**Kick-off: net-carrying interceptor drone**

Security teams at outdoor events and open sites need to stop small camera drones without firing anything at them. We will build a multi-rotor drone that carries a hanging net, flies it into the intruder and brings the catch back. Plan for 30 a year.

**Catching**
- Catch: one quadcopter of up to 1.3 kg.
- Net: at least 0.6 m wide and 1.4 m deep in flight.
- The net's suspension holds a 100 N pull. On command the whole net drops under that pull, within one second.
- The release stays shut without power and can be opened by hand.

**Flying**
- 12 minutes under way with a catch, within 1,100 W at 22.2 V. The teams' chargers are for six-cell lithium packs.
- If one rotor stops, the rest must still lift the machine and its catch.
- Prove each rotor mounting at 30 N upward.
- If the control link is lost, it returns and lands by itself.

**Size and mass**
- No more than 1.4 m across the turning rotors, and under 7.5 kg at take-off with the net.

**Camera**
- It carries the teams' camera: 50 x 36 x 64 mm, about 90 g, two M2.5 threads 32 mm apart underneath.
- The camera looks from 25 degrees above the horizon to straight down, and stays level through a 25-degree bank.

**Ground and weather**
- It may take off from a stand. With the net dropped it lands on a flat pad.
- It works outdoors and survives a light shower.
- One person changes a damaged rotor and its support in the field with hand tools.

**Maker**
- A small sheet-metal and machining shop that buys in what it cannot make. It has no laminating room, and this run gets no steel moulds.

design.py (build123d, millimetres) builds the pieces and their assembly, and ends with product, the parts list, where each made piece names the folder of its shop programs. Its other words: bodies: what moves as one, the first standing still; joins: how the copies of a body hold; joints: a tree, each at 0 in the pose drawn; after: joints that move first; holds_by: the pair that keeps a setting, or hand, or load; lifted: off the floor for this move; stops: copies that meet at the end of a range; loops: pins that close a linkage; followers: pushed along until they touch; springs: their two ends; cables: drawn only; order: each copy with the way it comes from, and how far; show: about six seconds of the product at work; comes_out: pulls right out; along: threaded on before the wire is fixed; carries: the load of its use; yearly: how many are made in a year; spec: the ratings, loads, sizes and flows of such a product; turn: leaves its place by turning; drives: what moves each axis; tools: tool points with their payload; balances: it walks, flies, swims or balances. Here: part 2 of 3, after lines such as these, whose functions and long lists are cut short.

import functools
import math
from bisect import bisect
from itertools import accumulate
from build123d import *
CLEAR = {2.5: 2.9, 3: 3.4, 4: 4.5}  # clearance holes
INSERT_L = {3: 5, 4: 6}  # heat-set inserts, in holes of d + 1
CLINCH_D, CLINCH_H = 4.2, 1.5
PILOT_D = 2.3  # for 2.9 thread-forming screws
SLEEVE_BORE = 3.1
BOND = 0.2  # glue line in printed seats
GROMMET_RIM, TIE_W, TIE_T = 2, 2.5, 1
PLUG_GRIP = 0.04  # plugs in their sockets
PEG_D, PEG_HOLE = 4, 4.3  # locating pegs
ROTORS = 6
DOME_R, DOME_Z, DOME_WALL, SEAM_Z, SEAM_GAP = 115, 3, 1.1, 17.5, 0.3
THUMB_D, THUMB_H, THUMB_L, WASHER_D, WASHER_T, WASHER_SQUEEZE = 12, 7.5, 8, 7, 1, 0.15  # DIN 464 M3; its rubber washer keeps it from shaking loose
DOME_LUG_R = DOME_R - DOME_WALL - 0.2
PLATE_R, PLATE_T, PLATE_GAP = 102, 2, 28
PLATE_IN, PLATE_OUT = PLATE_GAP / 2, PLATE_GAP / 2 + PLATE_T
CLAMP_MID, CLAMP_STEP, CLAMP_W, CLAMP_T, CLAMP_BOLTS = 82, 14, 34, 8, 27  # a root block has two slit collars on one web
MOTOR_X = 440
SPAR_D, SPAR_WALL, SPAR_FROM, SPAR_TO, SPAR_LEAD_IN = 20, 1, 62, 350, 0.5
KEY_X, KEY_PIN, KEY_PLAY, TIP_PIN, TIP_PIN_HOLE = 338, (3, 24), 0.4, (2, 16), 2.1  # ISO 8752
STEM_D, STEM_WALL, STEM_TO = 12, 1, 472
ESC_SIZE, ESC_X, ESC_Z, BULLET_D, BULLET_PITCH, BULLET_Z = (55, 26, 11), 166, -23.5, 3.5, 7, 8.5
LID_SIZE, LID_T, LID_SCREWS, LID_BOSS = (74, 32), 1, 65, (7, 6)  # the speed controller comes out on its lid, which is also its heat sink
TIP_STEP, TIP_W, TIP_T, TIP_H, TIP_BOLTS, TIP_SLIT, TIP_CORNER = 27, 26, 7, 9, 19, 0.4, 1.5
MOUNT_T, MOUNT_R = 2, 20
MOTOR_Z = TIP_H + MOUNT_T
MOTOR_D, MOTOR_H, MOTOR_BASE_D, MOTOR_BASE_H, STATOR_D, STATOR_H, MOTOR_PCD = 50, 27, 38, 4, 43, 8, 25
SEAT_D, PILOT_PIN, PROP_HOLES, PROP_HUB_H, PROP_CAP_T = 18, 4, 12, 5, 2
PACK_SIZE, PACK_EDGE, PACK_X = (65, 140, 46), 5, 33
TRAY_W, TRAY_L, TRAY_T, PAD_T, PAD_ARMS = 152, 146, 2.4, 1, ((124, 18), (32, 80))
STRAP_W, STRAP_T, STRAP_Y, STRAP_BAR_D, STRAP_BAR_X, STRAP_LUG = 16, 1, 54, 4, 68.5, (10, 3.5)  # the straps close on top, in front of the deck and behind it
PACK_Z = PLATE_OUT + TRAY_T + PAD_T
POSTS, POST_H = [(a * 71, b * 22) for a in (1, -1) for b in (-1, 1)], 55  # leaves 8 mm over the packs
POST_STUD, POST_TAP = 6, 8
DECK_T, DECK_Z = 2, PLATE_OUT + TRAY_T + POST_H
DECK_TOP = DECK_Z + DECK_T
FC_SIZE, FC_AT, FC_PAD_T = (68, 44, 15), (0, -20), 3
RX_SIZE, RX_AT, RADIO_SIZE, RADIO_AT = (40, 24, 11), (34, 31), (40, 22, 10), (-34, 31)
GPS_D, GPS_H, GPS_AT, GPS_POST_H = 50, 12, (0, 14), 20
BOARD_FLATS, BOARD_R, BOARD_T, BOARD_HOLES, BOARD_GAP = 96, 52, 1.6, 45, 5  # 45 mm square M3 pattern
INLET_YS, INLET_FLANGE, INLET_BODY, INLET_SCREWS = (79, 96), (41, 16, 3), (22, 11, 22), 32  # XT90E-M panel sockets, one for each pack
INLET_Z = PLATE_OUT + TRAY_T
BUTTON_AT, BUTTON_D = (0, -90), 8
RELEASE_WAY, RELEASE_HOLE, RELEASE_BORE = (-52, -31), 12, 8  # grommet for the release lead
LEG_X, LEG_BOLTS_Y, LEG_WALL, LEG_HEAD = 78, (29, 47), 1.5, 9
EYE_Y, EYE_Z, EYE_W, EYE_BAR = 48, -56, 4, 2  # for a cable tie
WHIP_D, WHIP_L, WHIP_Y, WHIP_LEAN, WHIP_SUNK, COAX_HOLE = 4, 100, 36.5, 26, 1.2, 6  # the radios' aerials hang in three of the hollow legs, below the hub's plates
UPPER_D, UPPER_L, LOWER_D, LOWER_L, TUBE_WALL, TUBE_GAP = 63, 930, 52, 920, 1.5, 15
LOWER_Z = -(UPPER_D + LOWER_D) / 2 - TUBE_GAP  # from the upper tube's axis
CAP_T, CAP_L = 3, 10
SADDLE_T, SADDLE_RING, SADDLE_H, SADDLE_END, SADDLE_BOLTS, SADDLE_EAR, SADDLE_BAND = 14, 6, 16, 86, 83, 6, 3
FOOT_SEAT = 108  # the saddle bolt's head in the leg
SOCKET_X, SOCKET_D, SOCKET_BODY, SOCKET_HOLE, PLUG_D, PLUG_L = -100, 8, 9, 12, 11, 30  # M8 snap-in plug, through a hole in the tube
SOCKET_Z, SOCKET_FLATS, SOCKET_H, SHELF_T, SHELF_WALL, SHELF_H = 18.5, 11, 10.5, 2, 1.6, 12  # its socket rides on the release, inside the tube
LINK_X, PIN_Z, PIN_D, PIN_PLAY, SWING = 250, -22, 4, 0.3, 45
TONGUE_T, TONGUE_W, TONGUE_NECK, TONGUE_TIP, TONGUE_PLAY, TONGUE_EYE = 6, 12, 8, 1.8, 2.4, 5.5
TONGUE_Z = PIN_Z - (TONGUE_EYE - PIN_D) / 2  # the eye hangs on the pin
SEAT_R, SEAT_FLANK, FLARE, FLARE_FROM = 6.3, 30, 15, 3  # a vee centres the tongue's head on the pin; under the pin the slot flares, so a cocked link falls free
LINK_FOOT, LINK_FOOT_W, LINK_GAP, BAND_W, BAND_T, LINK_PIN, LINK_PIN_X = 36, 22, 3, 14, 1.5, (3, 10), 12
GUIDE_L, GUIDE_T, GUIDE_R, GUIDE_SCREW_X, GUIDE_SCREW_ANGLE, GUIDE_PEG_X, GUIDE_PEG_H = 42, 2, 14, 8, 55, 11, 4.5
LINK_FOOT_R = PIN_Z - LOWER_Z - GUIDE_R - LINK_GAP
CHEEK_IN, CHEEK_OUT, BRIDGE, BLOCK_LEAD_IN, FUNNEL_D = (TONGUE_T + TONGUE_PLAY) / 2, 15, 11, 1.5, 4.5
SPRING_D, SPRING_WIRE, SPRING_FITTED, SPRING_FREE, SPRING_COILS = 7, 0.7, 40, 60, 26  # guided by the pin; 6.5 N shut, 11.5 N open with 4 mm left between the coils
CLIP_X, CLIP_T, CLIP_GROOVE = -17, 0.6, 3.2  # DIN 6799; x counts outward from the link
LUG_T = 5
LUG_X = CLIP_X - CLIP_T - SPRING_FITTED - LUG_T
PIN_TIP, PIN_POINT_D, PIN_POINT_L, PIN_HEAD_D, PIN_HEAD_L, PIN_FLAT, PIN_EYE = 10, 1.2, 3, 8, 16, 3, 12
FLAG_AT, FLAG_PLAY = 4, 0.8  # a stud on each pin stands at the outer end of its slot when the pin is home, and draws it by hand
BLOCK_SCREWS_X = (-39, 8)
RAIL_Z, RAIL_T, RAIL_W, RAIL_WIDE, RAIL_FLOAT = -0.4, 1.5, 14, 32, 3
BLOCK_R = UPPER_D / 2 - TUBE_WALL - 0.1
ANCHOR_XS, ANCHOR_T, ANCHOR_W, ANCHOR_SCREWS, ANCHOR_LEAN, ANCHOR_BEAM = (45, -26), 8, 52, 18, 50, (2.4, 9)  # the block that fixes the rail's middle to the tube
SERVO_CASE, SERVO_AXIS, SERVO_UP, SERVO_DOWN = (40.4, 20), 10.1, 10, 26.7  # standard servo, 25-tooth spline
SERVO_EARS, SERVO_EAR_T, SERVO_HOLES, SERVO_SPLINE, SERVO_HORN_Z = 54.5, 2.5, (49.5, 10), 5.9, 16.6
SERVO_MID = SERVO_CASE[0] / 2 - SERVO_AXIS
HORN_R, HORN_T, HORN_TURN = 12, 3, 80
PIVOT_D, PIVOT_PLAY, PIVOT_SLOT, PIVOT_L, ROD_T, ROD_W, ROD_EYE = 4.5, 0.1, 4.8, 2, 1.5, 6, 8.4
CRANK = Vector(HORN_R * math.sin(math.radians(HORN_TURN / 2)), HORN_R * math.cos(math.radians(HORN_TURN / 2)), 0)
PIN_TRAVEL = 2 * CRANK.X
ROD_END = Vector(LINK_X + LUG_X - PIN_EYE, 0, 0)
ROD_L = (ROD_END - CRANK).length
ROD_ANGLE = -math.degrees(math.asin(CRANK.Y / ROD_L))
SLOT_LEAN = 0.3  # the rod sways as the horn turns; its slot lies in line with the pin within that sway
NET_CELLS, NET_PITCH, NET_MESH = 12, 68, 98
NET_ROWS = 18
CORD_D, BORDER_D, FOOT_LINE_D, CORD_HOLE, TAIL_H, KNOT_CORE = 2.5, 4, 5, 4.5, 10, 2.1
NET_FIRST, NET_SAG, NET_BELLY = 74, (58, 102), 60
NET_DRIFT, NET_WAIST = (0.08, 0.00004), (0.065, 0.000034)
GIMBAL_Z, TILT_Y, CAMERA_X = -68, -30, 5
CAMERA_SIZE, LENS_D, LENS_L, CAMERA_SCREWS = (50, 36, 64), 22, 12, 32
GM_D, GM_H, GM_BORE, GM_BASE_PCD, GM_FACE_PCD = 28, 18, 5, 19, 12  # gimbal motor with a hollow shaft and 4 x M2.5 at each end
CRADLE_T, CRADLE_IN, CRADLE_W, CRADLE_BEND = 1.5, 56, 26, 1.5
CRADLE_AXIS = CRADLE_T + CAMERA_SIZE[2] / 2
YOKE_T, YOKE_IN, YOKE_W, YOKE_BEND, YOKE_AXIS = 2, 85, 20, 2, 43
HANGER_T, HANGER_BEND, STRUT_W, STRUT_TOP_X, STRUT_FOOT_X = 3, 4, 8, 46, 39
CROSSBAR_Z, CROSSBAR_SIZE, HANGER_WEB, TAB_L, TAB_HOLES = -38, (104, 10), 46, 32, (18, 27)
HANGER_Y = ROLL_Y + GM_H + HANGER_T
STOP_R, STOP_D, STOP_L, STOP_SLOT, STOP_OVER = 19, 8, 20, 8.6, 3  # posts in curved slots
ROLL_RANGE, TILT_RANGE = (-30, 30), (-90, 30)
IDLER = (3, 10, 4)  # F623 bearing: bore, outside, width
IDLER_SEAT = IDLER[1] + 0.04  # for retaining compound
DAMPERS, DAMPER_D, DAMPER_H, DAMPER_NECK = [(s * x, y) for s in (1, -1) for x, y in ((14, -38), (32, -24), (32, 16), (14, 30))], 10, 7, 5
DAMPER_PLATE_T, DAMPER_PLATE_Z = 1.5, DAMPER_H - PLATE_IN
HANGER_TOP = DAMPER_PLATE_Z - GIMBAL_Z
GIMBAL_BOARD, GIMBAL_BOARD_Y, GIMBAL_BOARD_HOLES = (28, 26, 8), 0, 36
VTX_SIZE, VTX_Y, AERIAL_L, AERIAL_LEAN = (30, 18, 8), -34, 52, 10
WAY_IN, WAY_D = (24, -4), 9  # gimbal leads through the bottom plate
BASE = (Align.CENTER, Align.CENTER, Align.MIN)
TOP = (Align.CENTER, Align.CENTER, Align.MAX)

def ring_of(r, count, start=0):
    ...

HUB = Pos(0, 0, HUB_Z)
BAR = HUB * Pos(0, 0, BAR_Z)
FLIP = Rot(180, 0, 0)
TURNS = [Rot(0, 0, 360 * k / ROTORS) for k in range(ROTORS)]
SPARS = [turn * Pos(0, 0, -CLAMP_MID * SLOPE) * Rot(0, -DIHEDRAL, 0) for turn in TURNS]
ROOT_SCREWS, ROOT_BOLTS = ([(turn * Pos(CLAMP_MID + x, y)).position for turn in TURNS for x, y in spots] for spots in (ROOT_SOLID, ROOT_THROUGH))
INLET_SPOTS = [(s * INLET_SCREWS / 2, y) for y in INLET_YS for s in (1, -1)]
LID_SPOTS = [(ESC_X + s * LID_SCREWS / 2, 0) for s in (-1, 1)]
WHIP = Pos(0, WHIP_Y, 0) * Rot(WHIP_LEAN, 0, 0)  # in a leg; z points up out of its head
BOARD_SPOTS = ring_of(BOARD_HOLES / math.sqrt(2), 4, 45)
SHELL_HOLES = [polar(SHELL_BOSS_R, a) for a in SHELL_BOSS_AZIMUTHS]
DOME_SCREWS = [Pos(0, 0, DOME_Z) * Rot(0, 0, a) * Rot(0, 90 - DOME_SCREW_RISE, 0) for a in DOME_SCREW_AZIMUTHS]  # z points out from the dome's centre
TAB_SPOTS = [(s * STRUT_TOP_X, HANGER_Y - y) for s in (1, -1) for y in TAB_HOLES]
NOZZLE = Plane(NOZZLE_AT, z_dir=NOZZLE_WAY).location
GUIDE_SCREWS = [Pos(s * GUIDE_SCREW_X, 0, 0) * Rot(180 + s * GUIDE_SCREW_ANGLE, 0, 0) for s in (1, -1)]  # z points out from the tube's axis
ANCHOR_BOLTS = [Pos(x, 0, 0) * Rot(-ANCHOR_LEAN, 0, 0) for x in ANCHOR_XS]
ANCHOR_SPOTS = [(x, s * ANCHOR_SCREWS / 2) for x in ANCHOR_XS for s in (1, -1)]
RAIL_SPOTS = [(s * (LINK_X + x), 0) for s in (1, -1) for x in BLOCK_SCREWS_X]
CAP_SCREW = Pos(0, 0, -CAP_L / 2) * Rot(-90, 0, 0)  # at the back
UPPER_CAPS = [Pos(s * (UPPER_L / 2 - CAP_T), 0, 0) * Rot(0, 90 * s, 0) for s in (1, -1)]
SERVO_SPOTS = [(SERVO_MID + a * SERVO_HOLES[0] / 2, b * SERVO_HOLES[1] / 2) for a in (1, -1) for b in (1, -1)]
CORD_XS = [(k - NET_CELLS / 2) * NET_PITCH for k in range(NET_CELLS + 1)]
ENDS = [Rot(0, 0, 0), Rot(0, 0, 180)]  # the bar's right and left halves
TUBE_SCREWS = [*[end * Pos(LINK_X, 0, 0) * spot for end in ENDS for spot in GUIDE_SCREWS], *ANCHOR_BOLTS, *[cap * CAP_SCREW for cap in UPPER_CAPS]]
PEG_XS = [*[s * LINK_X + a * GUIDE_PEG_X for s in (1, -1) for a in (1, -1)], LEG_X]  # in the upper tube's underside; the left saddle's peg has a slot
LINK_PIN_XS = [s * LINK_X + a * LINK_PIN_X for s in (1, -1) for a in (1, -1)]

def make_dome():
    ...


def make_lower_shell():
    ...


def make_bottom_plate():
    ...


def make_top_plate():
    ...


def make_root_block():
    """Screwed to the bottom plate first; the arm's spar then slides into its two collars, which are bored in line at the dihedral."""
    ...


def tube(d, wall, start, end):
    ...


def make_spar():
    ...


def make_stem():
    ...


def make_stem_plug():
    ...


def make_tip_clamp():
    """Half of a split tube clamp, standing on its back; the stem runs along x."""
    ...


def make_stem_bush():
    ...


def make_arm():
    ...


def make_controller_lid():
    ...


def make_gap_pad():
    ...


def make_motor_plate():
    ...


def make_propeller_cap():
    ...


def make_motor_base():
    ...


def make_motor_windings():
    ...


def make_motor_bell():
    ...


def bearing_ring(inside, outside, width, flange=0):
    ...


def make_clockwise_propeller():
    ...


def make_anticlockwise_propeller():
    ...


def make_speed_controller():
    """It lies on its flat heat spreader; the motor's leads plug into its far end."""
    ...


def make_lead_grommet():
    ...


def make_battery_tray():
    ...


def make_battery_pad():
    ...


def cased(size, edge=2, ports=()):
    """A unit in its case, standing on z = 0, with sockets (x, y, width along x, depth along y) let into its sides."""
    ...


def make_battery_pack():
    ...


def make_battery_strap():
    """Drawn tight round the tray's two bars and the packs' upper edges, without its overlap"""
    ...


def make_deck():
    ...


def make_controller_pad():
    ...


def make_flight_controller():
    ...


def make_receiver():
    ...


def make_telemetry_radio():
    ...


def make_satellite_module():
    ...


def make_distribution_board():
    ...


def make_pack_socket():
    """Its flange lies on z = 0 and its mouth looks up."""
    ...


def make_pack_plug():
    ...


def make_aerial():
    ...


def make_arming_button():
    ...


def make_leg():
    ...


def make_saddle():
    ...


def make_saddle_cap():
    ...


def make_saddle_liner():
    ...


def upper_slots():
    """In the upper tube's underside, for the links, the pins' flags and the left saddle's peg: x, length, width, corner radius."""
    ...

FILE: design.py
def make_upper_tube():
    plain = tube(UPPER_D, TUBE_WALL, CAP_T - UPPER_L / 2, UPPER_L / 2 - CAP_T)
    with BuildPart() as upper:
        add(plain)
        with BuildSketch():
            for x, *size in upper_slots():
                with Locations((x, 0)):
                    RectangleRounded(*size)
            with Locations(*[(x, 0) for x in PEG_XS]):
                Circle(PEG_HOLE / 2)
        extrude(amount=-UPPER_D, mode=Mode.SUBTRACT)
        with Locations(*TUBE_SCREWS):
            Cylinder(CLEAR[3] / 2, UPPER_D, align=BASE, mode=Mode.SUBTRACT)
        with Locations((SOCKET_X, 0, 0)):
            Cylinder(SOCKET_HOLE / 2, UPPER_D, align=BASE, mode=Mode.SUBTRACT)
    return upper.part


def make_lower_tube():
    plain = tube(LOWER_D, TUBE_WALL, CAP_T - LOWER_L / 2, LOWER_L / 2 - CAP_T)
    with BuildPart() as lower:
        add(plain)
        with Locations(*[(x, 0, 0) for x in CORD_XS]):
            Cylinder(CORD_HOLE / 2, 2 * LOWER_D, mode=Mode.SUBTRACT)
        with Locations(*[(x, 0, 0) for x in LINK_PIN_XS]):
            Cylinder(LINK_PIN[0] / 2, LOWER_D, align=BASE, mode=Mode.SUBTRACT)
    return lower.part


def tube_cap(d):
    plug = d / 2 - TUBE_WALL - BOND
    with BuildPart() as cap:
        Cylinder(d / 2, CAP_T, align=BASE)
        fillet(cap.edges().group_by(Axis.Z)[-1], CAP_T - 1)
        Cylinder(plug, CAP_L, align=TOP)
        chamfer(cap.edges().group_by(Axis.Z)[0], 0.5)
        with Locations((0, 0, CAP_T / 2)):
            Cylinder(plug - 1.5, 2 * CAP_L, align=TOP, mode=Mode.SUBTRACT)
    return cap.part


def make_upper_cap():
    plain, plug = tube_cap(UPPER_D), UPPER_D / 2 - TUBE_WALL - BOND
    with BuildPart() as cap:
        add(plain)
        with Locations(CAP_SCREW * Pos(0, 0, plug - 0.5)):
            Cylinder(3.5, 8.5, align=TOP)
        with Locations(CAP_SCREW):
            Cylinder(PILOT_D / 2, UPPER_D, align=BASE, mode=Mode.SUBTRACT)
    return cap.part


def make_lower_cap():
    return tube_cap(LOWER_D)


def make_release_socket():
    """Rear-mounted; its lead leaves at the side."""
    with BuildPart() as socket:
        with BuildSketch():
            RegularPolygon(SOCKET_FLATS / 2, 6, major_radius=False)
        extrude(amount=-3)
        Cylinder(SOCKET_BODY / 2, 10, align=TOP)
        Cylinder(SOCKET_D / 2, SOCKET_H, align=BASE)
    return socket.part


def make_release_plug():
    with BuildPart() as plug:
        Cylinder(PLUG_D / 2, PLUG_L - 10, align=BASE)
        with Locations((0, 0, PLUG_L - 10)):
            Cone(PLUG_D / 2 - 1, 2.5, 10, align=BASE)
        Cylinder((SOCKET_D - PLUG_GRIP) / 2, SOCKET_H - SHELF_T - 2, align=BASE, mode=Mode.SUBTRACT)
    return plug.part


# Net release


def make_release_rail():
    with BuildPart() as rail:
        with BuildSketch() as outline:
            RectangleRounded(2 * (LINK_X + CHEEK_OUT + 4), RAIL_W, 3)
            with Locations((sum(ANCHOR_XS) / 2, 0)):
                Rectangle(ANCHOR_XS[0] - ANCHOR_XS[1] + ANCHOR_T + 8, RAIL_WIDE)
            fillet([v for v in outline.vertices() if abs(v.X) < LINK_X / 2], 4)
            with Locations((SERVO_MID, 0)):
                RectangleRounded(SERVO_CASE[0] + 0.6, SERVO_CASE[1] + 0.6, 0.8, mode=Mode.SUBTRACT)
            with Locations(*SERVO_SPOTS, *ANCHOR_SPOTS):
                Circle(CLEAR[3] / 2, mode=Mode.SUBTRACT)
            with Locations(*RAIL_SPOTS):
                SlotCenterToCenter(RAIL_FLOAT, PIVOT_SLOT, mode=Mode.SUBTRACT)  # the plastic tube grows more than the rail
        extrude(amount=RAIL_T)
    return rail.part


def funnelled_pilot(depth):
    """The hole for a tapping screw that finds it unseen through the tube's wall; z points out of the block."""
    with BuildPart(mode=Mode.PRIVATE) as pilot:
        with BuildSketch(Plane.XZ):
            Polygon((0, -depth), (PILOT_D / 2, -depth), (PILOT_D / 2, (PILOT_D - FUNNEL_D) / 2), (FUNNEL_D / 2 + 1, 1), (0, 1), align=None)
        revolve(axis=Axis.Z)
    return pilot.part


def make_servo_block():
    """Two half discs that are screwed up against the tube's roof, joined by beams beside the servo, and an arm that carries the socket."""
    floor, (right, left), channel_w, pilot = RAIL_Z + RAIL_T, ANCHOR_XS, SOCKET_FLATS + 0.4, funnelled_pilot(9.5)
    with BuildPart() as block:
        for x in ANCHOR_XS:
            with Locations(Location((x, 0, 0), (0, 90, 0))):
                Cylinder(BLOCK_R, ANCHOR_T)
        chamfer(block.edges().filter_by(GeomType.CIRCLE), BLOCK_LEAD_IN)
        with Locations((0, 0, floor)):
            Box(UPPER_L, ANCHOR_W, UPPER_D, align=BASE, mode=Mode.INTERSECT)
        with Locations(*[((right + left) / 2, s * (RAIL_WIDE - ANCHOR_BEAM[0]) / 2, floor) for s in (1, -1)]):
            Box(right - left, *ANCHOR_BEAM, align=BASE)
        with BuildSketch(Plane.YZ.offset(left)):  # its walls keep the socket's hexagon from turning
            with Locations((0, SOCKET_Z + SHELF_T)):
                Rectangle(channel_w + 2 * SHELF_WALL, SHELF_H, align=(Align.CENTER, Align.MAX))
            with Locations((0, SOCKET_Z)):
                Rectangle(channel_w, SHELF_H, align=(Align.CENTER, Align.MAX), mode=Mode.SUBTRACT)
        extrude(amount=SOCKET_X - left - SOCKET_D)
        for x, width in ((right, 24), (left, 9)):  # the servo's lead passes the left one
            with BuildSketch(Plane.YZ.offset(x)):
                with Locations((0, 18)):
                    RectangleRounded(width, 12, 4)
            extrude(amount=ANCHOR_T / 2, both=True, mode=Mode.SUBTRACT)
        with Locations((SOCKET_X, 0, SOCKET_Z)):
            Cylinder(SOCKET_D / 2 + 0.2, 3 * SHELF_T, mode=Mode.SUBTRACT)
        with Locations(*[(x, y, floor) for x, y in ANCHOR_SPOTS]):
            Cylinder(PILOT_D / 2, 9.5, align=BASE, mode=Mode.SUBTRACT)
        with Locations(*[spot * Pos(0, 0, BLOCK_R) for spot in ANCHOR_BOLTS]):
            add(pilot, mode=Mode.SUBTRACT)
    return block.part


def link_way(play=0):
    """The room for a link's tongue: a vee with a round seat, opening to the ends of the swing, between cheeks that flare under the pin."""
    low = 25
    with BuildPart(mode=Mode.PRIVATE) as room:
        with BuildSketch(Plane.YZ) as vee:
            for flank, r in ((SEAT_FLANK, SEAT_R), (SWING, TONGUE_NECK / 2 + play)):
                apex = r / math.sin(math.radians(flank))
                Polygon((0, PIN_Z + apex), *[(s * (apex + low) * math.tan(math.radians(flank)), PIN_Z - low) for s in (-1, 1)], align=None)
            fillet(vee.vertices().sort_by(Axis.Y)[-1], SEAT_R)
        extrude(amount=CHEEK_OUT, both=True)
        with BuildSketch(Plane.XZ):
            half = [(CHEEK_IN + (low - FLARE_FROM) * math.tan(math.radians(FLARE)), PIN_Z - low), (CHEEK_IN, PIN_Z - FLARE_FROM), (CHEEK_IN, 0)]
            Polygon(*half, *[(-x, z) for x, z in half[::-1]], align=None)
        extrude(amount=2 * low, both=True, mode=Mode.INTERSECT)
    return room.part


def make_pin_block():
    room, pilot = link_way(0.3), funnelled_pilot(7.5)
    with BuildPart() as block:
        Cylinder(BLOCK_R, 2 * CHEEK_OUT, rotation=(0, 90, 0))  # a segment that lies on the tube's floor
        chamfer(block.edges().filter_by(GeomType.CIRCLE), BLOCK_LEAD_IN)
        split(bisect_by=Plane.XY.offset(RAIL_Z - BRIDGE), keep=Keep.BOTTOM)
        with Locations(((LUG_X + CHEEK_OUT) / 2, 0, RAIL_Z)):  # bridge
            Box(CHEEK_OUT - LUG_X, BRIDGE, BRIDGE, align=TOP)
        with BuildSketch(Plane.YZ.offset(LUG_X)):  # lug behind the spring
            with Locations((0, PIN_Z + 8)):
                SlotCenterToCenter(16, BRIDGE, rotation=90)
        extrude(amount=LUG_T)
        add(room, mode=Mode.SUBTRACT)
        with Locations(Location((0, 0, PIN_Z), (0, 90, 0))):
            Cylinder((PIN_D + PIN_PLAY) / 2, 2 * (CHEEK_OUT - LUG_X), mode=Mode.SUBTRACT)
        with Locations(*[(x, 0, RAIL_Z) for x in BLOCK_SCREWS_X]):
            Cylinder(PILOT_D / 2, 9.5, align=TOP, mode=Mode.SUBTRACT)
        with Locations(*[(s * GUIDE_PEG_X, 0, -UPPER_D / 2) for s in (1, -1)]):
            Cylinder(PEG_HOLE / 2, GUIDE_PEG_H + 0.5, align=BASE, mode=Mode.SUBTRACT)
        with Locations(*[spot * Pos(0, 0, BLOCK_R) for spot in GUIDE_SCREWS]):
            add(pilot, mode=Mode.SUBTRACT)
    return block.part


def make_link_guide():
    outer, room = UPPER_D / 2 + GUIDE_T, link_way()
    with BuildPart() as guide:
        with BuildSketch(Plane.YZ):
            Circle(outer)
            with Locations((0, -11)):
                Rectangle(2 * UPPER_D, UPPER_D, align=(Align.CENTER, Align.MAX), mode=Mode.INTERSECT)
        extrude(amount=GUIDE_L / 2, both=True)
        with Locations(Location((0, 0, PIN_Z), (0, 90, 0))):  # cheeks that lead the link in
            with Locations(Location((0, 0, 0)), FLIP):
                Cylinder(GUIDE_R, LINK_FOOT / 2, align=BASE)
                with Locations((0, 0, LINK_FOOT / 2)):
                    Cone(GUIDE_R, GUIDE_R - 4, (GUIDE_L - LINK_FOOT) / 2, align=BASE)
        Cylinder(UPPER_D / 2, 2 * GUIDE_L, rotation=(0, 90, 0), mode=Mode.SUBTRACT)
        add(room, mode=Mode.SUBTRACT)  # the ends of this slot stop the swing
        with Locations(*[(s * GUIDE_PEG_X, 0, GUIDE_PEG_H - 1.5 - UPPER_D / 2) for s in (1, -1)]):  # pegs through the tube draw the pin block into line
            Cylinder(PEG_D / 2, GUIDE_PEG_H, align=TOP)
            Cone(PEG_D / 2, PEG_D / 4, 1.5, align=BASE)
        with Locations(*[spot * Pos(0, 0, UPPER_D / 2 - 1) for spot in GUIDE_SCREWS]):
            Cylinder(CLEAR[3] / 2, 10, align=BASE, mode=Mode.SUBTRACT)
    return guide.part


def make_link():
    inner = LOWER_D / 2 + BOND
    with BuildPart() as link:
        with Locations(Location((0, 0, TONGUE_Z), (0, 90, 0))):  # head: pushed up into the pin block's vee, it brings the eye to the pin
            Cylinder(TONGUE_W / 2, TONGUE_T)
        chamfer(link.edges().filter_by(GeomType.CIRCLE), TONGUE_TIP)
        with Locations((0, 0, TONGUE_Z)):
            Box(TONGUE_T, TONGUE_NECK, TONGUE_Z - LOWER_Z, align=TOP)
        with Locations(Location((0, 0, LOWER_Z), (0, 90, 0))):
            Cylinder(inner + BAND_T, BAND_W)
        with BuildSketch(Plane.YZ):  # foot
            with Locations((0, LOWER_Z)):
                Circle(LINK_FOOT_R)
                Rectangle(LINK_FOOT_W, LOWER_D, align=(Align.CENTER, Align.MIN), mode=Mode.INTERSECT)
        extrude(amount=LINK_FOOT / 2, both=True)
        with Locations(Location((0, 0, TONGUE_Z), (0, 90, 0))):
            Cylinder(TONGUE_EYE / 2, 2 * TONGUE_T, mode=Mode.SUBTRACT)
        with Locations(Location((0, 0, LOWER_Z), (0, 90, 0))):
            Cylinder(inner, 2 * LINK_FOOT, mode=Mode.SUBTRACT)
        with Locations(*[(s * LINK_PIN_X, 0, LOWER_Z) for s in (1, -1)]):
            Cylinder(LINK_PIN[0] / 2, LOWER_D, align=BASE, mode=Mode.SUBTRACT)
    return link.part


PIN_L, PIN_GROOVE = PIN_TIP - LUG_X, CLIP_X - CLIP_T - LUG_X  # from the head's shoulder


def make_release_pin():
    with BuildPart() as pin:
        Cylinder(PIN_D / 2, PIN_L - PIN_POINT_L, align=BASE)
        with Locations((0, 0, PIN_L)):
            Cone(PIN_D / 2, PIN_POINT_D / 2, PIN_POINT_L, align=TOP)
        Cylinder(PIN_HEAD_D / 2, PIN_HEAD_L, align=TOP)
        with BuildSketch(Plane.XY.offset(PIN_GROOVE - 0.05)):
            Circle(PIN_D)
            Circle(CLIP_GROOVE / 2, mode=Mode.SUBTRACT)
        extrude(amount=CLIP_T + 0.05, mode=Mode.SUBTRACT)
        with GridLocations(2 * PIN_FLAT + 4, 0, 2, 1):
            Box(4, PIN_HEAD_D, PIN_HEAD_L, align=TOP, mode=Mode.SUBTRACT)
        with Locations(*[Location((0, 0, -z), (0, 90, 0)) for z in (PIN_EYE, FLAG_AT)]):
            Cylinder(1.5, 2 * PIN_HEAD_D, mode=Mode.SUBTRACT)
    return pin.part


def make_release_rod():
    """It only pulls: a pin that is held open by a link out of line runs back in the slot."""
    idle = PIN_TRAVEL + 1
    slot = Pos(ROD_L, 0) * Rot(0, 0, SLOT_LEAN - ROD_ANGLE) * Pos((PIVOT_D - PIVOT_SLOT - idle) / 2, 0)
    with BuildPart() as rod:
        with BuildSketch() as outline:
            Rectangle(ROD_L, ROD_W, align=(Align.MIN, Align.CENTER))
            Circle(ROD_EYE / 2)
            with Locations(slot):
                SlotCenterToCenter(idle, ROD_EYE)
            fillet([v for v in outline.vertices() if abs(abs(v.Y) - ROD_W / 2) < 0.01], 4)
            Circle((PIVOT_D + PIVOT_PLAY) / 2, mode=Mode.SUBTRACT)
            with Locations(slot):
                SlotCenterToCenter(idle, PIVOT_SLOT, mode=Mode.SUBTRACT)
        extrude(amount=ROD_T)
    return rod.part


def make_pivot_bush():
    return bearing_ring(SLEEVE_BORE, PIVOT_D, PIVOT_L)


def make_pin_spring():
    return bearing_ring(SPRING_D - 2 * SPRING_WIRE, SPRING_D, SPRING_FITTED)


def make_servo_case():
    with BuildPart() as case:
        with Locations((SERVO_MID, 0, SERVO_UP)):
            Box(*SERVO_CASE, SERVO_UP + SERVO_DOWN, align=TOP)
        fillet(case.edges().filter_by(Axis.Z), 1)
        with BuildSketch():
            with Locations((SERVO_MID, 0)):
                RectangleRounded(SERVO_EARS, SERVO_CASE[1], 1.6)
            with Locations(*SERVO_SPOTS):
                Circle(1.6, mode=Mode.SUBTRACT)  # eyelets
        extrude(amount=SERVO_EAR_T)
        with Locations((0, 0, SERVO_UP)):
            Cylinder(6.5, 1.6, align=BASE)
            Cylinder(SERVO_SPLINE / 2 + 0.05, 8, mode=Mode.SUBTRACT)
    return case.part


def make_servo_horn():
    """The output spline with its two-armed aluminium horn."""
    with BuildPart() as horn:
        with Locations((0, 0, SERVO_HORN_Z)):
            Cylinder(SERVO_SPLINE / 2, SERVO_HORN_Z - SERVO_UP + 3.8, align=TOP)
            Cylinder(4.5, 4.8, align=TOP)
        with BuildSketch(Plane.XY.offset(SERVO_HORN_Z)):
            SlotCenterToCenter(2 * HORN_R, 7)
            with GridLocations(2 * HORN_R, 0, 2, 1):
                Circle(1.5, mode=Mode.SUBTRACT)
        extrude(amount=-HORN_T)
    return horn.part


def net_knot(row, column):
    """Where two cords cross, from the lower tube's axis."""
    u, grown = 2 * column / NET_CELLS - 1, min(1, (row + 1) / 6)
    drop = NET_FIRST + NET_MESH * row - (NET_SAG[0] + (NET_SAG[1] - NET_SAG[0]) * min(1, row / 5)) * abs(u) ** 2.5
    half = NET_CELLS * NET_PITCH / 2 - NET_WAIST[0] * drop + NET_WAIST[1] * drop**2
    across = u + 0.6 * grown * (math.sin(u * math.pi / 2) - u)
    return Vector(NET_DRIFT[0] * drop + NET_DRIFT[1] * drop**2 + half * across, NET_BELLY * grown * (1 - u * u), -LOWER_D / 2 - drop)


def make_net():
    def cord(a, b, d):
        along = (b - a).normalized()
        return Solid.make_cylinder(d / 2, (b - a).length - 2 * KNOT_CORE, Plane(a + along * KNOT_CORE, x_dir=along.cross(Vector(0, 1, 0)).cross(along), z_dir=along))

    def knot(middle, d, side):
        return Solid.make_sphere(d / 2, Plane(middle, x_dir=(side, 0, -0.75), z_dir=(0, 1, 0)), angle1=-90)

    cords, knots = [], []
    for column, x in enumerate(CORD_XS):  # upright cords pass through the tube and end in a stopper knot with its tail
        d, side = BORDER_D if column in (0, NET_CELLS) else CORD_D, 1 if 2 * column > NET_CELLS else -1
        stopper, under = Vector(x, 0, LOWER_D / 2 + 2), Vector(x, 0, -LOWER_D / 2 - 3.5)
        run = [stopper, under, *[net_knot(row, column) for row in range(NET_ROWS)]]
        cords += [cord(a, b, d) for a, b in zip(run, run[1:])] + [cord(stopper, Vector(x, 0, LOWER_D / 2 + TAIL_H + KNOT_CORE), 2)]
        knots += [knot(stopper, 6, side), knot(under, 6, side), *[knot(middle, d + 3.5, side) for middle in run[2:-1]], knot(run[-1], 2 * FOOT_LINE_D, side)]
    for row in range(NET_ROWS):
        run = [net_knot(row, column) for column in range(NET_CELLS + 1)]
        cords += [cord(a, b, FOOT_LINE_D if row == NET_ROWS - 1 else CORD_D) for a, b in zip(run, run[1:])]
    with BuildPart() as net:
        add(knots + cords)
    return net.part


# Camera gimbal


def make_damper_plate():
    half = [(20, -45), (39, -31), (STRUT_TOP_X + 5, 2), (STRUT_TOP_X + 5, 24), (20, 37)]
    with BuildPart() as plate:
        with BuildSketch() as outline:
            Polygon(*half, *[(-x, y) for x, y in half[::-1]], align=None)
            fillet(outline.vertices(), 4)
            with Locations((0, WAY_IN[1])):
                RectangleRounded(2 * WAY_IN[0] + WAY_D + 4, 26, 8, mode=Mode.SUBTRACT)
                RectangleRounded(34, 50, 8, mode=Mode.SUBTRACT)
            with Locations(*DAMPERS):
                Circle(DAMPER_NECK / 2, mode=Mode.SUBTRACT)
            with Locations(*TAB_SPOTS):
                Circle(CLEAR[3] / 2, mode=Mode.SUBTRACT)
        extrude(amount=DAMPER_PLATE_T)
    return plate.part


def make_damper():
    with BuildPart() as damper:
        Cylinder(DAMPER_D / 2, DAMPER_H, align=BASE)
        fillet(damper.edges().filter_by(GeomType.CIRCLE), 1.5)
        with Locations((0, 0, -PLATE_T)):
            Cylinder(DAMPER_NECK / 2, PLATE_T + DAMPER_H + DAMPER_PLATE_T, align=BASE)
            Cone(DAMPER_NECK / 2 - 0.3, DAMPER_NECK / 2 + 0.8, 1.5, align=TOP)
        with Locations((0, 0, DAMPER_H + DAMPER_PLATE_T)):
            Cone(DAMPER_NECK / 2 + 0.8, DAMPER_NECK / 2 - 0.3, 1.5, align=BASE)
        Cylinder(1.2, 4 * DAMPER_H, mode=Mode.SUBTRACT)
    return damper.part


def stop_slot(start, end):
    """The curved slot whose ends stop a post just past its range; angles count from +x."""
    spare = math.degrees((STOP_SLOT - STOP_D) / 2 / STOP_R)
    with BuildSketch(mode=Mode.PRIVATE) as slot:
        with BuildLine():
            arc = CenterArc((0, 0), STOP_R, start - STOP_OVER + spare, end - start + 2 * (STOP_OVER - spare))
        SlotArc(arc, STOP_SLOT)
    return slot.sketch


HANGER_FLAT = HANGER_TOP - HANGER_T - HANGER_BEND  # where the struts start to bend


def hanger_outline():
    """The hanger's flat face round the roll axis."""
    slot, w = stop_slot(ROLL_RANGE[0] - 90, ROLL_RANGE[1] - 90), STRUT_W / 2
    with BuildSketch(mode=Mode.PRIVATE) as face:
        with Locations((0, CROSSBAR_Z)):
            RectangleRounded(*CROSSBAR_SIZE, 3)
        with Locations((0, (CROSSBAR_Z + GM_D / 2) / 2)):
            RectangleRounded(HANGER_WEB, GM_D / 2 - CROSSBAR_Z + 4, 6)
        for s in (1, -1):
            strut = [(STRUT_FOOT_X - w, CROSSBAR_Z), (STRUT_FOOT_X + w, CROSSBAR_Z), (STRUT_FOOT_X + w, 0), (STRUT_TOP_X + w, HANGER_FLAT - 12), (STRUT_TOP_X + w, HANGER_FLAT),
                     (STRUT_TOP_X - w, HANGER_FLAT), (STRUT_TOP_X - w, HANGER_FLAT - 12), (STRUT_FOOT_X - w, 0)]
            Polygon(*[(s * x, y) for x, y in strut[::s]], align=None)
        fillet([v for v in face.vertices() if abs(v.Y - CROSSBAR_Z - CROSSBAR_SIZE[1] / 2) < 0.01 and abs(v.X) < STRUT_FOOT_X + STRUT_W], 2)
        Circle(3.5, mode=Mode.SUBTRACT)
        with PolarLocations(GM_BASE_PCD / 2, 4, 45):
            Circle(CLEAR[2.5] / 2, mode=Mode.SUBTRACT)
        add(slot, mode=Mode.SUBTRACT)
    return face.sketch


def make_hanger():
    face, top = hanger_outline(), HANGER_T + HANGER_BEND
    with BuildPart() as hanger:
        extrude(face, amount=HANGER_T, dir=(0, 0, 1))
        for s in (1, -1):
            with BuildSketch(Plane.YZ.offset(s * STRUT_TOP_X)):
                with Locations((HANGER_FLAT, top)):
                    Circle(top)
                    Circle(HANGER_BEND, mode=Mode.SUBTRACT)
                    Rectangle(top, top, align=(Align.MIN, Align.MAX), mode=Mode.INTERSECT)
                with Locations((HANGER_TOP, top)):
                    Rectangle(HANGER_T, TAB_L - top, align=(Align.MAX, Align.MIN))
            extrude(amount=STRUT_W / 2, both=True)
        with Locations(*[Location((s * STRUT_TOP_X, HANGER_TOP, z), (90, 0, 0)) for s in (1, -1) for z in TAB_HOLES]):
            Cylinder(1.5, 3 * HANGER_T, mode=Mode.SUBTRACT)
        with Locations(*[(s * GIMBAL_BOARD_HOLES / 2, GIMBAL_BOARD_Y) for s in (1, -1)]):
            Cylinder(1.25, 3 * HANGER_T, mode=Mode.SUBTRACT)
    return hanger.part


def channel(web, cheeks, inside, thick, bend, width):
    """Sheet bent to a U. web lies on z = 0; each cheek is drawn with x along the piece's y and y along its z."""
    top = thick + bend
    with BuildPart() as bent:
        extrude(web, amount=thick, dir=(0, 0, 1))
        for s, cheek in zip((-1, 1), cheeks):
            with BuildSketch(Plane.XZ):
                with Locations((s * (inside / 2 - bend), top)):
                    Circle(top)
                    Circle(bend, mode=Mode.SUBTRACT)
                    Rectangle(top, top, align=(Align.MIN if s > 0 else Align.MAX, Align.MAX), mode=Mode.INTERSECT)
            extrude(amount=width / 2, both=True)
            extrude(Plane.YZ.offset(s * inside / 2) * cheek, amount=thick, dir=(s, 0, 0))
    return bent.part


def cheek_outline(width, start, axis, end_r, holes, slot=None):
    """A cheek from the end of its bend to a round end about the axis; holes are (spots from the axis, diameter)."""
    with BuildSketch(mode=Mode.PRIVATE) as cheek:
        with Locations((0, start)):
            Rectangle(width, axis - start, align=(Align.CENTER, Align.MIN))
        with Locations((0, axis)):
            Circle(end_r)
            if slot:
                add(slot, mode=Mode.SUBTRACT)
        if end_r > width / 2:
            fillet([v for v in cheek.vertices() if abs(abs(v.X) - width / 2) < 0.01 and start + 1 < v.Y < axis and abs(math.hypot(v.X, v.Y - axis) - end_r) < 0.01], 5)
        for spots, d in holes:
            with Locations(*[(x, axis + y) for x, y, _ in spots]):
                Circle(d / 2, mode=Mode.SUBTRACT)
    return cheek.sketch


def yoke_outlines():
    slot, start, middle = stop_slot(180 - TILT_RANGE[1], 180 - TILT_RANGE[0]), YOKE_T + YOKE_BEND, [(0, 0, 0)]
    with BuildSketch(mode=Mode.PRIVATE) as web:
        Rectangle(YOKE_IN - 2 * YOKE_BEND, YOKE_W)
        with Locations((0, -STOP_R / 2)):
            SlotCenterToCenter(STOP_R, 18, rotation=90)
        fillet([v for v in web.vertices() if abs(v.Y + YOKE_W / 2) < 0.01 and abs(v.X) < 10], 4)
        Circle(2, mode=Mode.SUBTRACT)
        with Locations(*ring_of(GM_FACE_PCD / 2, 4, 45), (0, -STOP_R)):
            Circle(CLEAR[2.5] / 2, mode=Mode.SUBTRACT)
    return web.sketch, [cheek_outline(YOKE_W, start, YOKE_AXIS, STOP_R + STOP_D, [(ring_of(GM_BASE_PCD / 2, 4, 45), CLEAR[2.5]), (middle, 7)], slot),
                        cheek_outline(YOKE_W, start, YOKE_AXIS, YOKE_W / 2, [(middle, IDLER_SEAT)])]


def make_roll_yoke():
    return channel(*yoke_outlines(), YOKE_IN, YOKE_T, YOKE_BEND, YOKE_W)


def cradle_outlines():
    start = CRADLE_T + CRADLE_BEND
    with BuildSketch(mode=Mode.PRIVATE) as web:
        Rectangle(CRADLE_IN - 2 * CRADLE_BEND, CRADLE_W)
        with GridLocations(CAMERA_SCREWS, 0, 2, 1):
            SlotOverall(9, CLEAR[2.5], rotation=90, mode=Mode.SUBTRACT)  # the camera slides to balance
    return web.sketch, [cheek_outline(CRADLE_W, start, CRADLE_AXIS, CRADLE_W / 2, [([*ring_of(GM_FACE_PCD / 2, 4, 45), (0, -STOP_R, 0)], CLEAR[2.5]), ([(0, 0, 0)], GM_BORE + 0.6)]),
                        cheek_outline(CRADLE_W, start, CRADLE_AXIS, CRADLE_W / 2, [([(0, 0, 0)], CLINCH_D)])]

def make_cradle():
    return channel(*cradle_outlines(), CRADLE_IN, CRADLE_T, CRADLE_BEND, CRADLE_W)


STOP_TAP, STOP_DRILL = 6, 7.5
IDLER_X = YOKE_IN / 2 + YOKE_T + 1 - IDLER[2]
SPACER_D, SPACER_L = 5, IDLER_X - (CAMERA_X + CRADLE_IN / 2 + CRADLE_T)


def make_stop_post():
    with BuildPart() as post:
        Cylinder(STOP_D / 2, STOP_L, align=BASE)
        Cylinder(1.25, STOP_TAP, align=BASE, mode=Mode.SUBTRACT)
        Cylinder(2.05 / 2, STOP_DRILL, align=BASE, mode=Mode.SUBTRACT)
    return post.part


def make_idler_spacer():
    return bearing_ring(SLEEVE_BORE, SPACER_D, SPACER_L)


def make_gimbal_stator():
    with BuildPart() as stator:
        Cylinder(GM_D / 2, 6, align=BASE)  # with the encoder's board
        Cylinder(11, GM_H - 5, align=BASE)
        Cylinder(GM_BORE / 2 + 0.8, 3 * GM_H, mode=Mode.SUBTRACT)
        with PolarLocations(GM_BASE_PCD / 2, 4, 45):
            Cylinder(1.25, 5, align=BASE, mode=Mode.SUBTRACT)
    return stator.part


def make_gimbal_rotor():
    with BuildPart() as rotor:
        with Locations((0, 0, GM_H)):
            Cylinder(GM_D / 2, GM_H - 6.3, align=TOP)
        chamfer(rotor.edges().group_by(Axis.Z)[-1], 1)
        Cylinder(11.25, GM_H - 4.8, align=BASE, mode=Mode.SUBTRACT)
        with Locations((0, 0, GM_H)):
            Cylinder(GM_BORE / 2 + 0.75, GM_H - 1, align=TOP)
            Cylinder(GM_BORE / 2, GM_H, align=TOP, mode=Mode.SUBTRACT)
            with PolarLocations(GM_FACE_PCD / 2, 4, 45):
                Cylinder(1.25, 4.8, align=TOP, mode=Mode.SUBTRACT)
    return rotor.part


def make_camera():
    with BuildPart() as camera:
        Box(*CAMERA_SIZE)
        fillet(camera.edges(), 4)
        with Locations(Location((0, -CAMERA_SIZE[1] / 2, 0), (90, 0, 0))):
            Cylinder(LENS_D / 2 + 3, 3, align=BASE)
            Cylinder(LENS_D / 2, LENS_L, align=BASE)
            with Locations((0, 0, LENS_L)):
                Cylinder(LENS_D / 2 - 2, 2, align=TOP, mode=Mode.SUBTRACT)
        with Locations((0, 0, -CAMERA_SIZE[2] / 2)):
            with GridLocations(CAMERA_SCREWS, 0, 2, 1):
                Cylinder(1.25, 6, align=BASE, mode=Mode.SUBTRACT)
    return camera.part


def make_lens():
    with BuildPart() as lens:
        Cylinder(LENS_D / 2 - 2, 1.9, align=BASE)
        fillet(lens.edges().group_by(Axis.Z)[-1], 1)
    return lens.part


def make_motion_sensor():
    return cased((16, 14, 3), 1)


def make_gimbal_board():
    with BuildPart() as unit:
        with Locations((0, 0, 2)):
            Box(*GIMBAL_BOARD, align=BASE)
        fillet(unit.edges().filter_by(Axis.Z), 2)
        with GridLocations(GIMBAL_BOARD_HOLES - 2, 0, 2, 1):
            Box(9, 7, 3, align=BASE)
        with GridLocations(GIMBAL_BOARD_HOLES, 0, 2, 1):
            Cylinder(CLEAR[2.5] / 2, 20, mode=Mode.SUBTRACT)
    return unit.part


def make_video_transmitter():
    """With its whip aerial and the aerial's side element."""
    with BuildPart() as unit:
        Box(*VTX_SIZE, align=BASE)
        fillet(unit.edges().filter_by(Axis.Z), 2)
        with Locations(Location((0, 2 - VTX_SIZE[1] / 2, VTX_SIZE[2] / 2), (90, -AERIAL_LEAN, 0))):
            Cylinder(3.8, 14, align=BASE)
            Cone(3.6, 2.2, AERIAL_L, align=BASE)
            with Locations(Location((0, 0, AERIAL_L / 2), (0, 90, 0))):
                Cylinder(1, 22, align=BASE)
                with Locations((0, 0, 24)):
                    Sphere(4)
    return unit.part


# Standard parts


@functools.cache
def screw(d, length, head="button"):
    head_d, head_h = {"button": {2.5: (4.7, 1.4), 3: (5.7, 1.65), 4: (7.6, 2.2)}, "cap": {3: (5.5, 3), 4: (7, 4)}, "pan": {2.9: (5.6, 2.2)}}[head][d]
    with BuildPart() as bolt:
        Cylinder(head_d / 2, head_h, align=BASE)
        fillet(bolt.edges().group_by(Axis.Z)[-1], head_h * (0.1 if head == "cap" else 0.8))
        Cylinder(d / 2, length, align=TOP)
        with BuildSketch(Plane.XY.offset(head_h)):
            RegularPolygon(d * (0.42 if head == "cap" else 0.3), 6, major_radius=False)
        extrude(amount=-head_h * 0.6, mode=Mode.SUBTRACT)
    return bolt.part


@functools.cache
def hexagon(flats, height, d, collar=0):
    """A standoff, or a lock nut with its collar."""
    with BuildPart() as nut:
        with BuildSketch():
            RegularPolygon(flats / 2, 6, major_radius=False)
        extrude(amount=height)
        if collar:
            Cylinder(flats / 2 - 0.15, collar, align=BASE)
        Cylinder(d / 2, 3 * (height + collar), mode=Mode.SUBTRACT)
    return nut.part


def make_deck_standoff():
    with BuildPart() as standoff:
        with BuildSketch():
            RegularPolygon(5.5 / 2, 6, major_radius=False)
        extrude(amount=POST_H)
        Cylinder(1.5, POST_STUD, align=TOP)
        with Locations((0, 0, POST_H)):
            Cylinder(1.5, POST_TAP, align=TOP, mode=Mode.SUBTRACT)
    return standoff.part


def make_plate_grommet():
    with BuildPart() as grommet:
        with Locations((0, 0, GROMMET_RIM / 2), (0, 0, -PLATE_T - GROMMET_RIM / 2)):
            Cylinder(RELEASE_HOLE / 2 + GROMMET_RIM, GROMMET_RIM)
        fillet(grommet.edges().filter_by(GeomType.CIRCLE), 0.8)
        Cylinder(RELEASE_HOLE / 2, PLATE_T, align=TOP)
        Cylinder(RELEASE_BORE / 2, RELEASE_HOLE, mode=Mode.SUBTRACT)
    return grommet.part


def spring_pin(d, length):
    """ISO 8752 as fitted, about its middle."""
    with BuildPart() as pin:
        Cylinder(d / 2, length)
        chamfer(pin.edges().filter_by(GeomType.CIRCLE), d / 10)
        Cylinder(0.3 * d, length, mode=Mode.SUBTRACT)
        with Locations((0, -d / 2, 0)):
            Box(0.12 * d, d, length, mode=Mode.SUBTRACT)
    return pin.part


def make_thumb_screw():
    with BuildPart() as knob:
        with Locations((0, 0, THUMB_H)):
            Cylinder(THUMB_D / 2, THUMB_H / 3, align=TOP)
        chamfer(knob.edges().filter_by(GeomType.CIRCLE), 0.3)
        with PolarLocations(THUMB_D / 2, 24):
            Box(0.6, 0.6, 3 * THUMB_H, rotation=(0, 0, 45), mode=Mode.SUBTRACT)  # knurl
        Cylinder(THUMB_D / 4, THUMB_H, align=BASE)
        Cylinder(1.5, THUMB_L, align=TOP)
    return knob.part


def cable_tie(width, depth):
    """Drawn tight round a bundle of that size, with its head toward -y."""
    with BuildPart() as tie:
        with BuildSketch():
            RectangleRounded(width + 2 * TIE_T, depth + 2 * TIE_T, TIE_T + 0.1)
            Rectangle(width, depth, mode=Mode.SUBTRACT)
        extrude(amount=TIE_W / 2, both=True)
        with Locations((0, -depth / 2 - 0.5, 0)):
            Box(5, 3.6, 4.7, align=(Align.CENTER, Align.MAX, Align.CENTER))
    return tie.part


def make_insert(d):
    with BuildPart() as insert:
        Cylinder((d + 1) / 2, INSERT_L[d], align=TOP)
        Cylinder(d / 2, INSERT_L[d], align=TOP, mode=Mode.SUBTRACT)
    return insert.part


def make_clinch_nut():
    with BuildPart() as nut:
        Cylinder(6.3 / 2, CLINCH_H, align=BASE)
        Cylinder(CLINCH_D / 2, 0.9, align=TOP)
        Cylinder(1.5, 6, mode=Mode.SUBTRACT)
    return nut.part


def make_e_clip():
    with BuildPart() as clip:
        with BuildSketch():
            Circle(3.5)
            Circle(CLIP_GROOVE / 2, mode=Mode.SUBTRACT)
            Polygon((0, 0), (4, -2.6), (4, 2.6), align=None, mode=Mode.SUBTRACT)
        extrude(amount=CLIP_T)
    return clip.part


# Places of the copies

ALONG_X = Rot(0, 90, 0)
ARMS = [HUB * spar for spar in SPARS]
MOTORS = [arm * Pos(MOTOR_X, 0, MOTOR_Z) for arm in ARMS]
BELLS = [motor * Rot(0, 0, phase - 360 * k / ROTORS) for k, (motor, phase) in enumerate(zip(MOTORS, (0, -15, 20, 0, 15, -20)))]
TIP_BOLT_SPOTS = [arm * Pos(MOTOR_X + a * TIP_STEP, b * TIP_BOLTS / 2, 0) for arm in ARMS for a in (-1, 1) for b in (-1, 1)]
LEGS = [HUB * Pos(a * LEG_X, 0, -PLATE_OUT) * end for end in ENDS for a in (1, -1)]
SADDLES = [BAR * Pos(s * LEG_X, 0, 0) for s in (1, -1)]
SADDLE_ENDS = [saddle * end * Pos(0, 0, -SADDLE_H / 2) * Rot(-90, 0, 0) for end in ENDS for saddle in SADDLES]  # z points out through the leg
LINKS = [BAR * end * Pos(LINK_X, 0, 0) for end in ENDS]
PINS = [link * Pos(LUG_X, 0, PIN_Z) * ALONG_X for link in LINKS]
PIVOT_Z = PIN_Z + PIN_FLAT
CRANKS = [BAR * end * Pos(CRANK.X, CRANK.Y, PIVOT_Z) for end in ENDS]
EYES = [BAR * end * Pos(ROD_END.X, 0, PIVOT_Z) for end in ENDS]
SERVO = BAR * Pos(0, 0, RAIL_Z) * FLIP
NET_BAR = BAR * Pos(0, 0, LOWER_Z)
HANGER = HUB * Pos(0, HANGER_Y, GIMBAL_Z) * Rot(90, 0, 0)
ROLL_MOTOR = HANGER * Pos(0, 0, HANGER_T)
YOKE = ROLL_MOTOR * Pos(0, 0, GM_H)
TILT = HUB * Pos(0, TILT_Y, GIMBAL_Z)
TILT_MOTOR = TILT * Pos(-YOKE_IN / 2, 0, 0) * ALONG_X
CAMERA = TILT * Pos(CAMERA_X, 0, 0)
CRADLE = CAMERA * Pos(0, 0, -CRADLE_AXIS)
IDLER_AT = TILT * Pos(IDLER_X, 0, 0) * ALONG_X
BASE_RING, FACE_RING = ring_of(GM_BASE_PCD / 2, 4, 45), ring_of(GM_FACE_PCD / 2, 4, 45)
RAIL_BUSHES = [BAR * Pos(x, y, RAIL_Z) for x, y in RAIL_SPOTS]
SOCKET = BAR * Pos(SOCKET_X, 0, SOCKET_Z)
FLAGS = [link * Pos(LUG_X - FLAG_AT, 0, PIN_Z - PIN_FLAT) * FLIP for link in LINKS]
WHIPS = [leg * WHIP * Pos(0, 0, -WHIP_SUNK) for leg in LEGS[:3]]
RELEASE_LEAD_D, YOKE_LEAD_D, SENSOR_LEAD_D = 3, 2, 1.2
BOARD_Z = PLATE_OUT - BOARD_GAP
BOARD_PLUGS = {"deck": (0, -13), "gimbal": (10, 0), "release": (-10, 0)}  # upright plugs under the board

if __name__ == "__main__":
    root_block, tip_clamp, clinch_nut, thumb_screw, washer = make_root_block(), make_tip_clamp(), make_clinch_nut(), make_thumb_screw(), bearing_ring(3, WASHER_D, WASHER_T)
    key_pin, tip_pin, link_pin, stem_plug, lid, gap_pad = spring_pin(*KEY_PIN), spring_pin(*TIP_PIN), spring_pin(*LINK_PIN), make_stem_plug(), make_controller_lid(), make_gap_pad()
    pack_socket, aerial, spacer = make_pack_socket(), make_aerial(), make_idler_spacer()
    spar, stem, stem_bush, arm_shell, esc, grommet = make_spar(), make_stem(), make_stem_bush(), make_arm(), make_speed_controller(), make_lead_grommet()
    motor_plate, motor_base, windings, bell, prop_cap = make_motor_plate(), make_motor_base(), make_motor_windings(), make_motor_bell(), make_propeller_cap()
    motor_bearing, clockwise, anticlockwise = bearing_ring(PILOT_PIN + 0.06, 11, 4), make_clockwise_propeller(), make_anticlockwise_propeller()
    pack, strap, pack_plug, leg, saddle, saddle_cap = make_battery_pack(), make_battery_strap(), make_pack_plug(), make_leg(), make_saddle(), make_saddle_cap()
    upper_cap, lower_cap, pin_block, link_guide, link = make_upper_cap(), make_lower_cap(), make_pin_block(), make_link_guide(), make_link()
    pin, rod, pivot_bush, pin_spring, e_clip = make_release_pin(), make_release_rod(), make_pivot_bush(), make_pin_spring(), make_e_clip()
    damper, stator, rotor, stop_post, liner = make_damper(), make_gimbal_stator(), make_gimbal_rotor(), make_stop_post(), make_saddle_liner()
    insert_m3, insert_m4, lock_nut, standoff = make_insert(3), make_insert(4), hexagon(5.5, 2.4, 3, 4), make_deck_standoff()
    assembly = Compound(children=[
        HUB * Pos(0, 0, -PLATE_OUT) * make_bottom_plate(),  # Bottom plate-1
        HUB * Pos(0, 0, PLATE_IN) * make_top_plate(),  # Top plate-1
        HUB * make_lower_shell(),  # Lower shell-1
        HUB * make_dome(),  # Dome-1
        *[HUB * Pos(x, y, -PLATE_OUT) * FLIP * screw(2.9, 9.5, "pan") for x, y, _ in SHELL_HOLES],  # Shell screw
        *[HUB * spot * Pos(0, 0, DOME_LUG_R) * insert_m3 for spot in DOME_SCREWS],  # Dome insert
        *[HUB * spot * Pos(0, 0, DOME_R) * washer for spot in DOME_SCREWS],  # Dome washer
        *[HUB * spot * Pos(0, 0, DOME_R + WASHER_T - WASHER_SQUEEZE) * thumb_screw for spot in DOME_SCREWS],  # Dome screw
        *[HUB * turn * Pos(CLAMP_MID, 0, 0) * root_block for turn in TURNS],  # Root block
        *[HUB * Pos(p.X, p.Y, s * PLATE_OUT) * Rot(0, 90 - 90 * s, 0) * screw(3, 8) for s in (-1, 1) for p in ROOT_SCREWS],  # Root screw, thread lock
        *[HUB * Pos(p.X, p.Y, PLATE_OUT) * screw(3, 35) for p in ROOT_BOLTS],  # Root bolt, thread lock
        *[HUB * Pos(p.X, p.Y, -PLATE_OUT) * FLIP * clinch_nut for p in ROOT_BOLTS],  # Root nut
        *[arm * spar for arm in ARMS],  # Spar
        *[arm * Pos(SPAR_TO, 0, 0) * Rot(0, -90, 0) * stem_bush for arm in ARMS],  # Stem bush
        *[arm * stem for arm in ARMS],  # Stem
        *[arm * Pos(KEY_X, 0, 0) * key_pin for arm in ARMS],  # Bush pin
        *[arm * Pos(MOTOR_X - TIP_STEP, 0, 0) * tip_pin for arm in ARMS],  # Tip pin
        *[arm * Pos(STEM_TO, 0, 0) * ALONG_X * stem_plug for arm in ARMS],  # Stem plug
        *[arm * arm_shell for arm in ARMS],  # Arm
        *[arm * Pos(ESC_X, 0, ESC_Z) * esc for arm in ARMS],  # Speed controller
        *[arm * Pos(ESC_X, 0, ESC_Z + ESC_SIZE[2]) * gap_pad for arm in ARMS],  # Gap pad
        *[arm * Pos(ESC_X, 0, ESC_Z - LID_T) * lid for arm in ARMS],  # Controller lid
        *[arm * Pos(x, y, ESC_Z - LID_T) * FLIP * screw(2.9, 6.5, "pan") for arm in ARMS for x, y in LID_SPOTS],  # Lid screw
        *[arm * NOZZLE * grommet for arm in ARMS],  # Lead grommet
        *[arm * Pos(MOTOR_X + a * TIP_STEP, 0, s * TIP_H) * Rot(0, 90 + 90 * s, 0) * tip_clamp for arm in ARMS for s in (-1, 1) for a in (-1, 1)],  # Tip clamp
        *[arm * Pos(MOTOR_X, 0, TIP_H) * motor_plate for arm in ARMS],  # Motor plate
        *[spot * Pos(0, 0, MOTOR_Z) * screw(3, 25, "cap") for spot in TIP_BOLT_SPOTS],  # Tip bolt
        *[spot * Pos(0, 0, -TIP_H) * FLIP * lock_nut for spot in TIP_BOLT_SPOTS],  # Tip nut
        *[motor * motor_base for motor in MOTORS],  # Motor base
        *[motor * windings for motor in MOTORS],  # Motor windings
        *[motor * Pos(0, 0, z) * motor_bearing for motor in MOTORS for z in (0, MOTOR_H - 9)],  # Motor bearing
        *[place * bell for place in BELLS],  # Motor bell
        *[motor * Pos(x, y, -MOUNT_T) * FLIP * screw(3, 6) for motor in MOTORS for x, y, _ in ring_of(MOTOR_PCD / 2, 4, 45)],  # Motor screw, thread lock
        *[place * Pos(0, 0, MOTOR_H) * clockwise for place in BELLS[0::2]],  # Clockwise propeller
        *[place * Pos(0, 0, MOTOR_H) * anticlockwise for place in BELLS[1::2]],  # Anticlockwise propeller
        *[place * Pos(0, 0, MOTOR_H + PROP_HUB_H) * prop_cap for place in BELLS],  # Propeller cap
        *[place * Pos(s * PROP_HOLES / 2, 0, MOTOR_H + PROP_HUB_H + PROP_CAP_T) * screw(3, 10) for place in BELLS for s in (1, -1)],  # Propeller screw, thread lock
        HUB * Pos(0, 0, BOARD_Z) * Rot(0, 180, 0) * make_distribution_board(),  # Distribution board-1
        *[HUB * Pos(x, y, PLATE_OUT) * screw(3, 12) for x, y, _ in BOARD_SPOTS],  # Board screw
        *[HUB * Pos(x, y, BOARD_Z - BOARD_T) * FLIP * lock_nut for x, y, _ in BOARD_SPOTS],  # Board nut
        *[HUB * Pos(0, y, INLET_Z) * pack_socket for y in INLET_YS],  # Pack socket
        *[HUB * Pos(x, y, INLET_Z + INLET_FLANGE[2]) * screw(3, 14) for x, y in INLET_SPOTS],  # Socket screw
        *[HUB * Pos(x, y, PLATE_IN) * FLIP * lock_nut for x, y in INLET_SPOTS],  # Socket nut
        *[HUB * Pos(0, y, INLET_Z + INLET_FLANGE[2]) * pack_plug for y in INLET_YS],  # Pack plug
        HUB * Pos(*BUTTON_AT, -PLATE_OUT) * make_arming_button(),  # Arming button-1
        HUB * Pos(*BUTTON_AT, -PLATE_IN) * hexagon(10, 2, BUTTON_D),  # Button nut, thread lock-1
        HUB * Pos(*RELEASE_WAY, -PLATE_IN) * make_plate_grommet(),  # Plate grommet-1
        HUB * Pos(0, 0, PLATE_OUT) * make_battery_tray(),  # Battery tray-1
        HUB * Pos(0, 0, PLATE_OUT + TRAY_T) * make_battery_pad(),  # Battery pad-1
        *[HUB * Pos(s * PACK_X, 0, PACK_Z) * pack for s in (1, -1)],  # Battery pack
        *[HUB * Pos(0, s * STRAP_Y, 0) * strap for s in (1, -1)],  # Battery strap
        *[HUB * Pos(x, y, PLATE_OUT + TRAY_T) * standoff for x, y in POSTS],  # Deck standoff, thread lock
        *[HUB * Pos(x, y, PLATE_IN) * FLIP * clinch_nut for x, y in POSTS],  # Standoff nut
        HUB * Pos(0, 0, DECK_Z) * make_deck(),  # Deck-1
        *[*[HUB * Pos(x, y, DECK_TOP) * screw(3, 6) for x, y in POSTS], HUB * Pos(*GPS_AT, DECK_Z) * FLIP * screw(3, 6)],  # Deck screw, thread lock
        HUB * Pos(*FC_AT, DECK_TOP) * make_controller_pad(),  # Controller pad-1
        HUB * Pos(*FC_AT, DECK_TOP + FC_PAD_T) * make_flight_controller(),  # Flight controller-1
        HUB * Pos(*RX_AT, DECK_TOP) * make_receiver(),  # Receiver-1
        HUB * Pos(*RADIO_AT, DECK_TOP) * make_telemetry_radio(),  # Telemetry radio-1
        HUB * Pos(*GPS_AT, DECK_TOP) * hexagon(5.5, GPS_POST_H, 3),  # Satellite post, thread lock-1
        HUB * Pos(*GPS_AT, DECK_TOP + GPS_POST_H) * make_satellite_module(),  # Satellite module-1
        *[place * leg for place in LEGS],  # Leg
        *[place * Pos(0, y, 0) * insert_m4 for place in LEGS for y in LEG_BOLTS_Y],  # Leg insert
        *[place * aerial for place in WHIPS[0::2]],  # Control aerial
        WHIPS[1] * aerial,  # Telemetry aerial-1
        *[place * Pos(0, y, PLATE_T) * screw(4, 8, "cap") for place in LEGS for y in LEG_BOLTS_Y],  # Leg bolt, thread lock
        *[place * saddle for place in SADDLES],  # Saddle
        *[place * saddle_cap for place in SADDLES],  # Saddle cap
        *[place * liner for place in SADDLES],  # Saddle liner
        *[place * Pos(0, s * SADDLE_BOLTS / 2, SADDLE_EAR) * screw(4, 12, "cap") for place in SADDLES for s in (1, -1)],  # Saddle bolt, nylon patch
        *[end * Pos(0, 0, FOOT_SEAT) * screw(4, 30, "cap") for end in SADDLE_ENDS],  # Foot bolt, thread lock
        BAR * make_upper_tube(),  # Upper tube-1
        *[BAR * place * upper_cap for place in UPPER_CAPS],  # Upper cap
        *[BAR * place * Pos(0, 0, UPPER_D / 2) * screw(2.9, 9.5, "pan") for place in TUBE_SCREWS[-4:]],  # Tube screw
        SOCKET * make_release_socket(),  # Release socket-1
        SOCKET * Pos(0, 0, SHELF_T) * hexagon(10, 2, SOCKET_D),  # Release socket nut, thread lock-1
        SOCKET * Pos(0, 0, SHELF_T + 2) * make_release_plug(),  # Release plug-1
        LEGS[3] * Pos(0, EYE_Y + (EYE_BAR - RELEASE_LEAD_D) / 2, EYE_Z) * cable_tie(EYE_W, EYE_BAR + RELEASE_LEAD_D),  # Leg tie-1
        BAR * Pos(0, 0, RAIL_Z) * make_release_rail(),  # Release rail-1
        BAR * make_servo_block(),  # Servo block-1
        SERVO * make_servo_case(),  # Release servo-1
        SERVO * Rot(0, 0, HORN_TURN / 2 - 90) * make_servo_horn(),  # Servo horn-1
        *[SERVO * Pos(x, y, -RAIL_T) * FLIP * screw(3, 10) for x, y in SERVO_SPOTS],  # Servo screw
        *[SERVO * Pos(x, y, SERVO_EAR_T) * lock_nut for x, y in SERVO_SPOTS],  # Servo nut
        *[place * pin_block for place in LINKS],  # Pin block
        *[place * screw(2.9, 9.5, "pan") for place in [*[bush * Pos(0, 0, PIVOT_L) for bush in RAIL_BUSHES], *[BAR * Pos(x, y, RAIL_Z) * FLIP for x, y in ANCHOR_SPOTS]]],  # Block screw
        *[place * link_guide for place in LINKS],  # Link guide
        *[place * spot * Pos(0, 0, UPPER_D / 2 + GUIDE_T) * screw(2.9, 9.5, "pan") for place in LINKS for spot in GUIDE_SCREWS],  # Guide screw
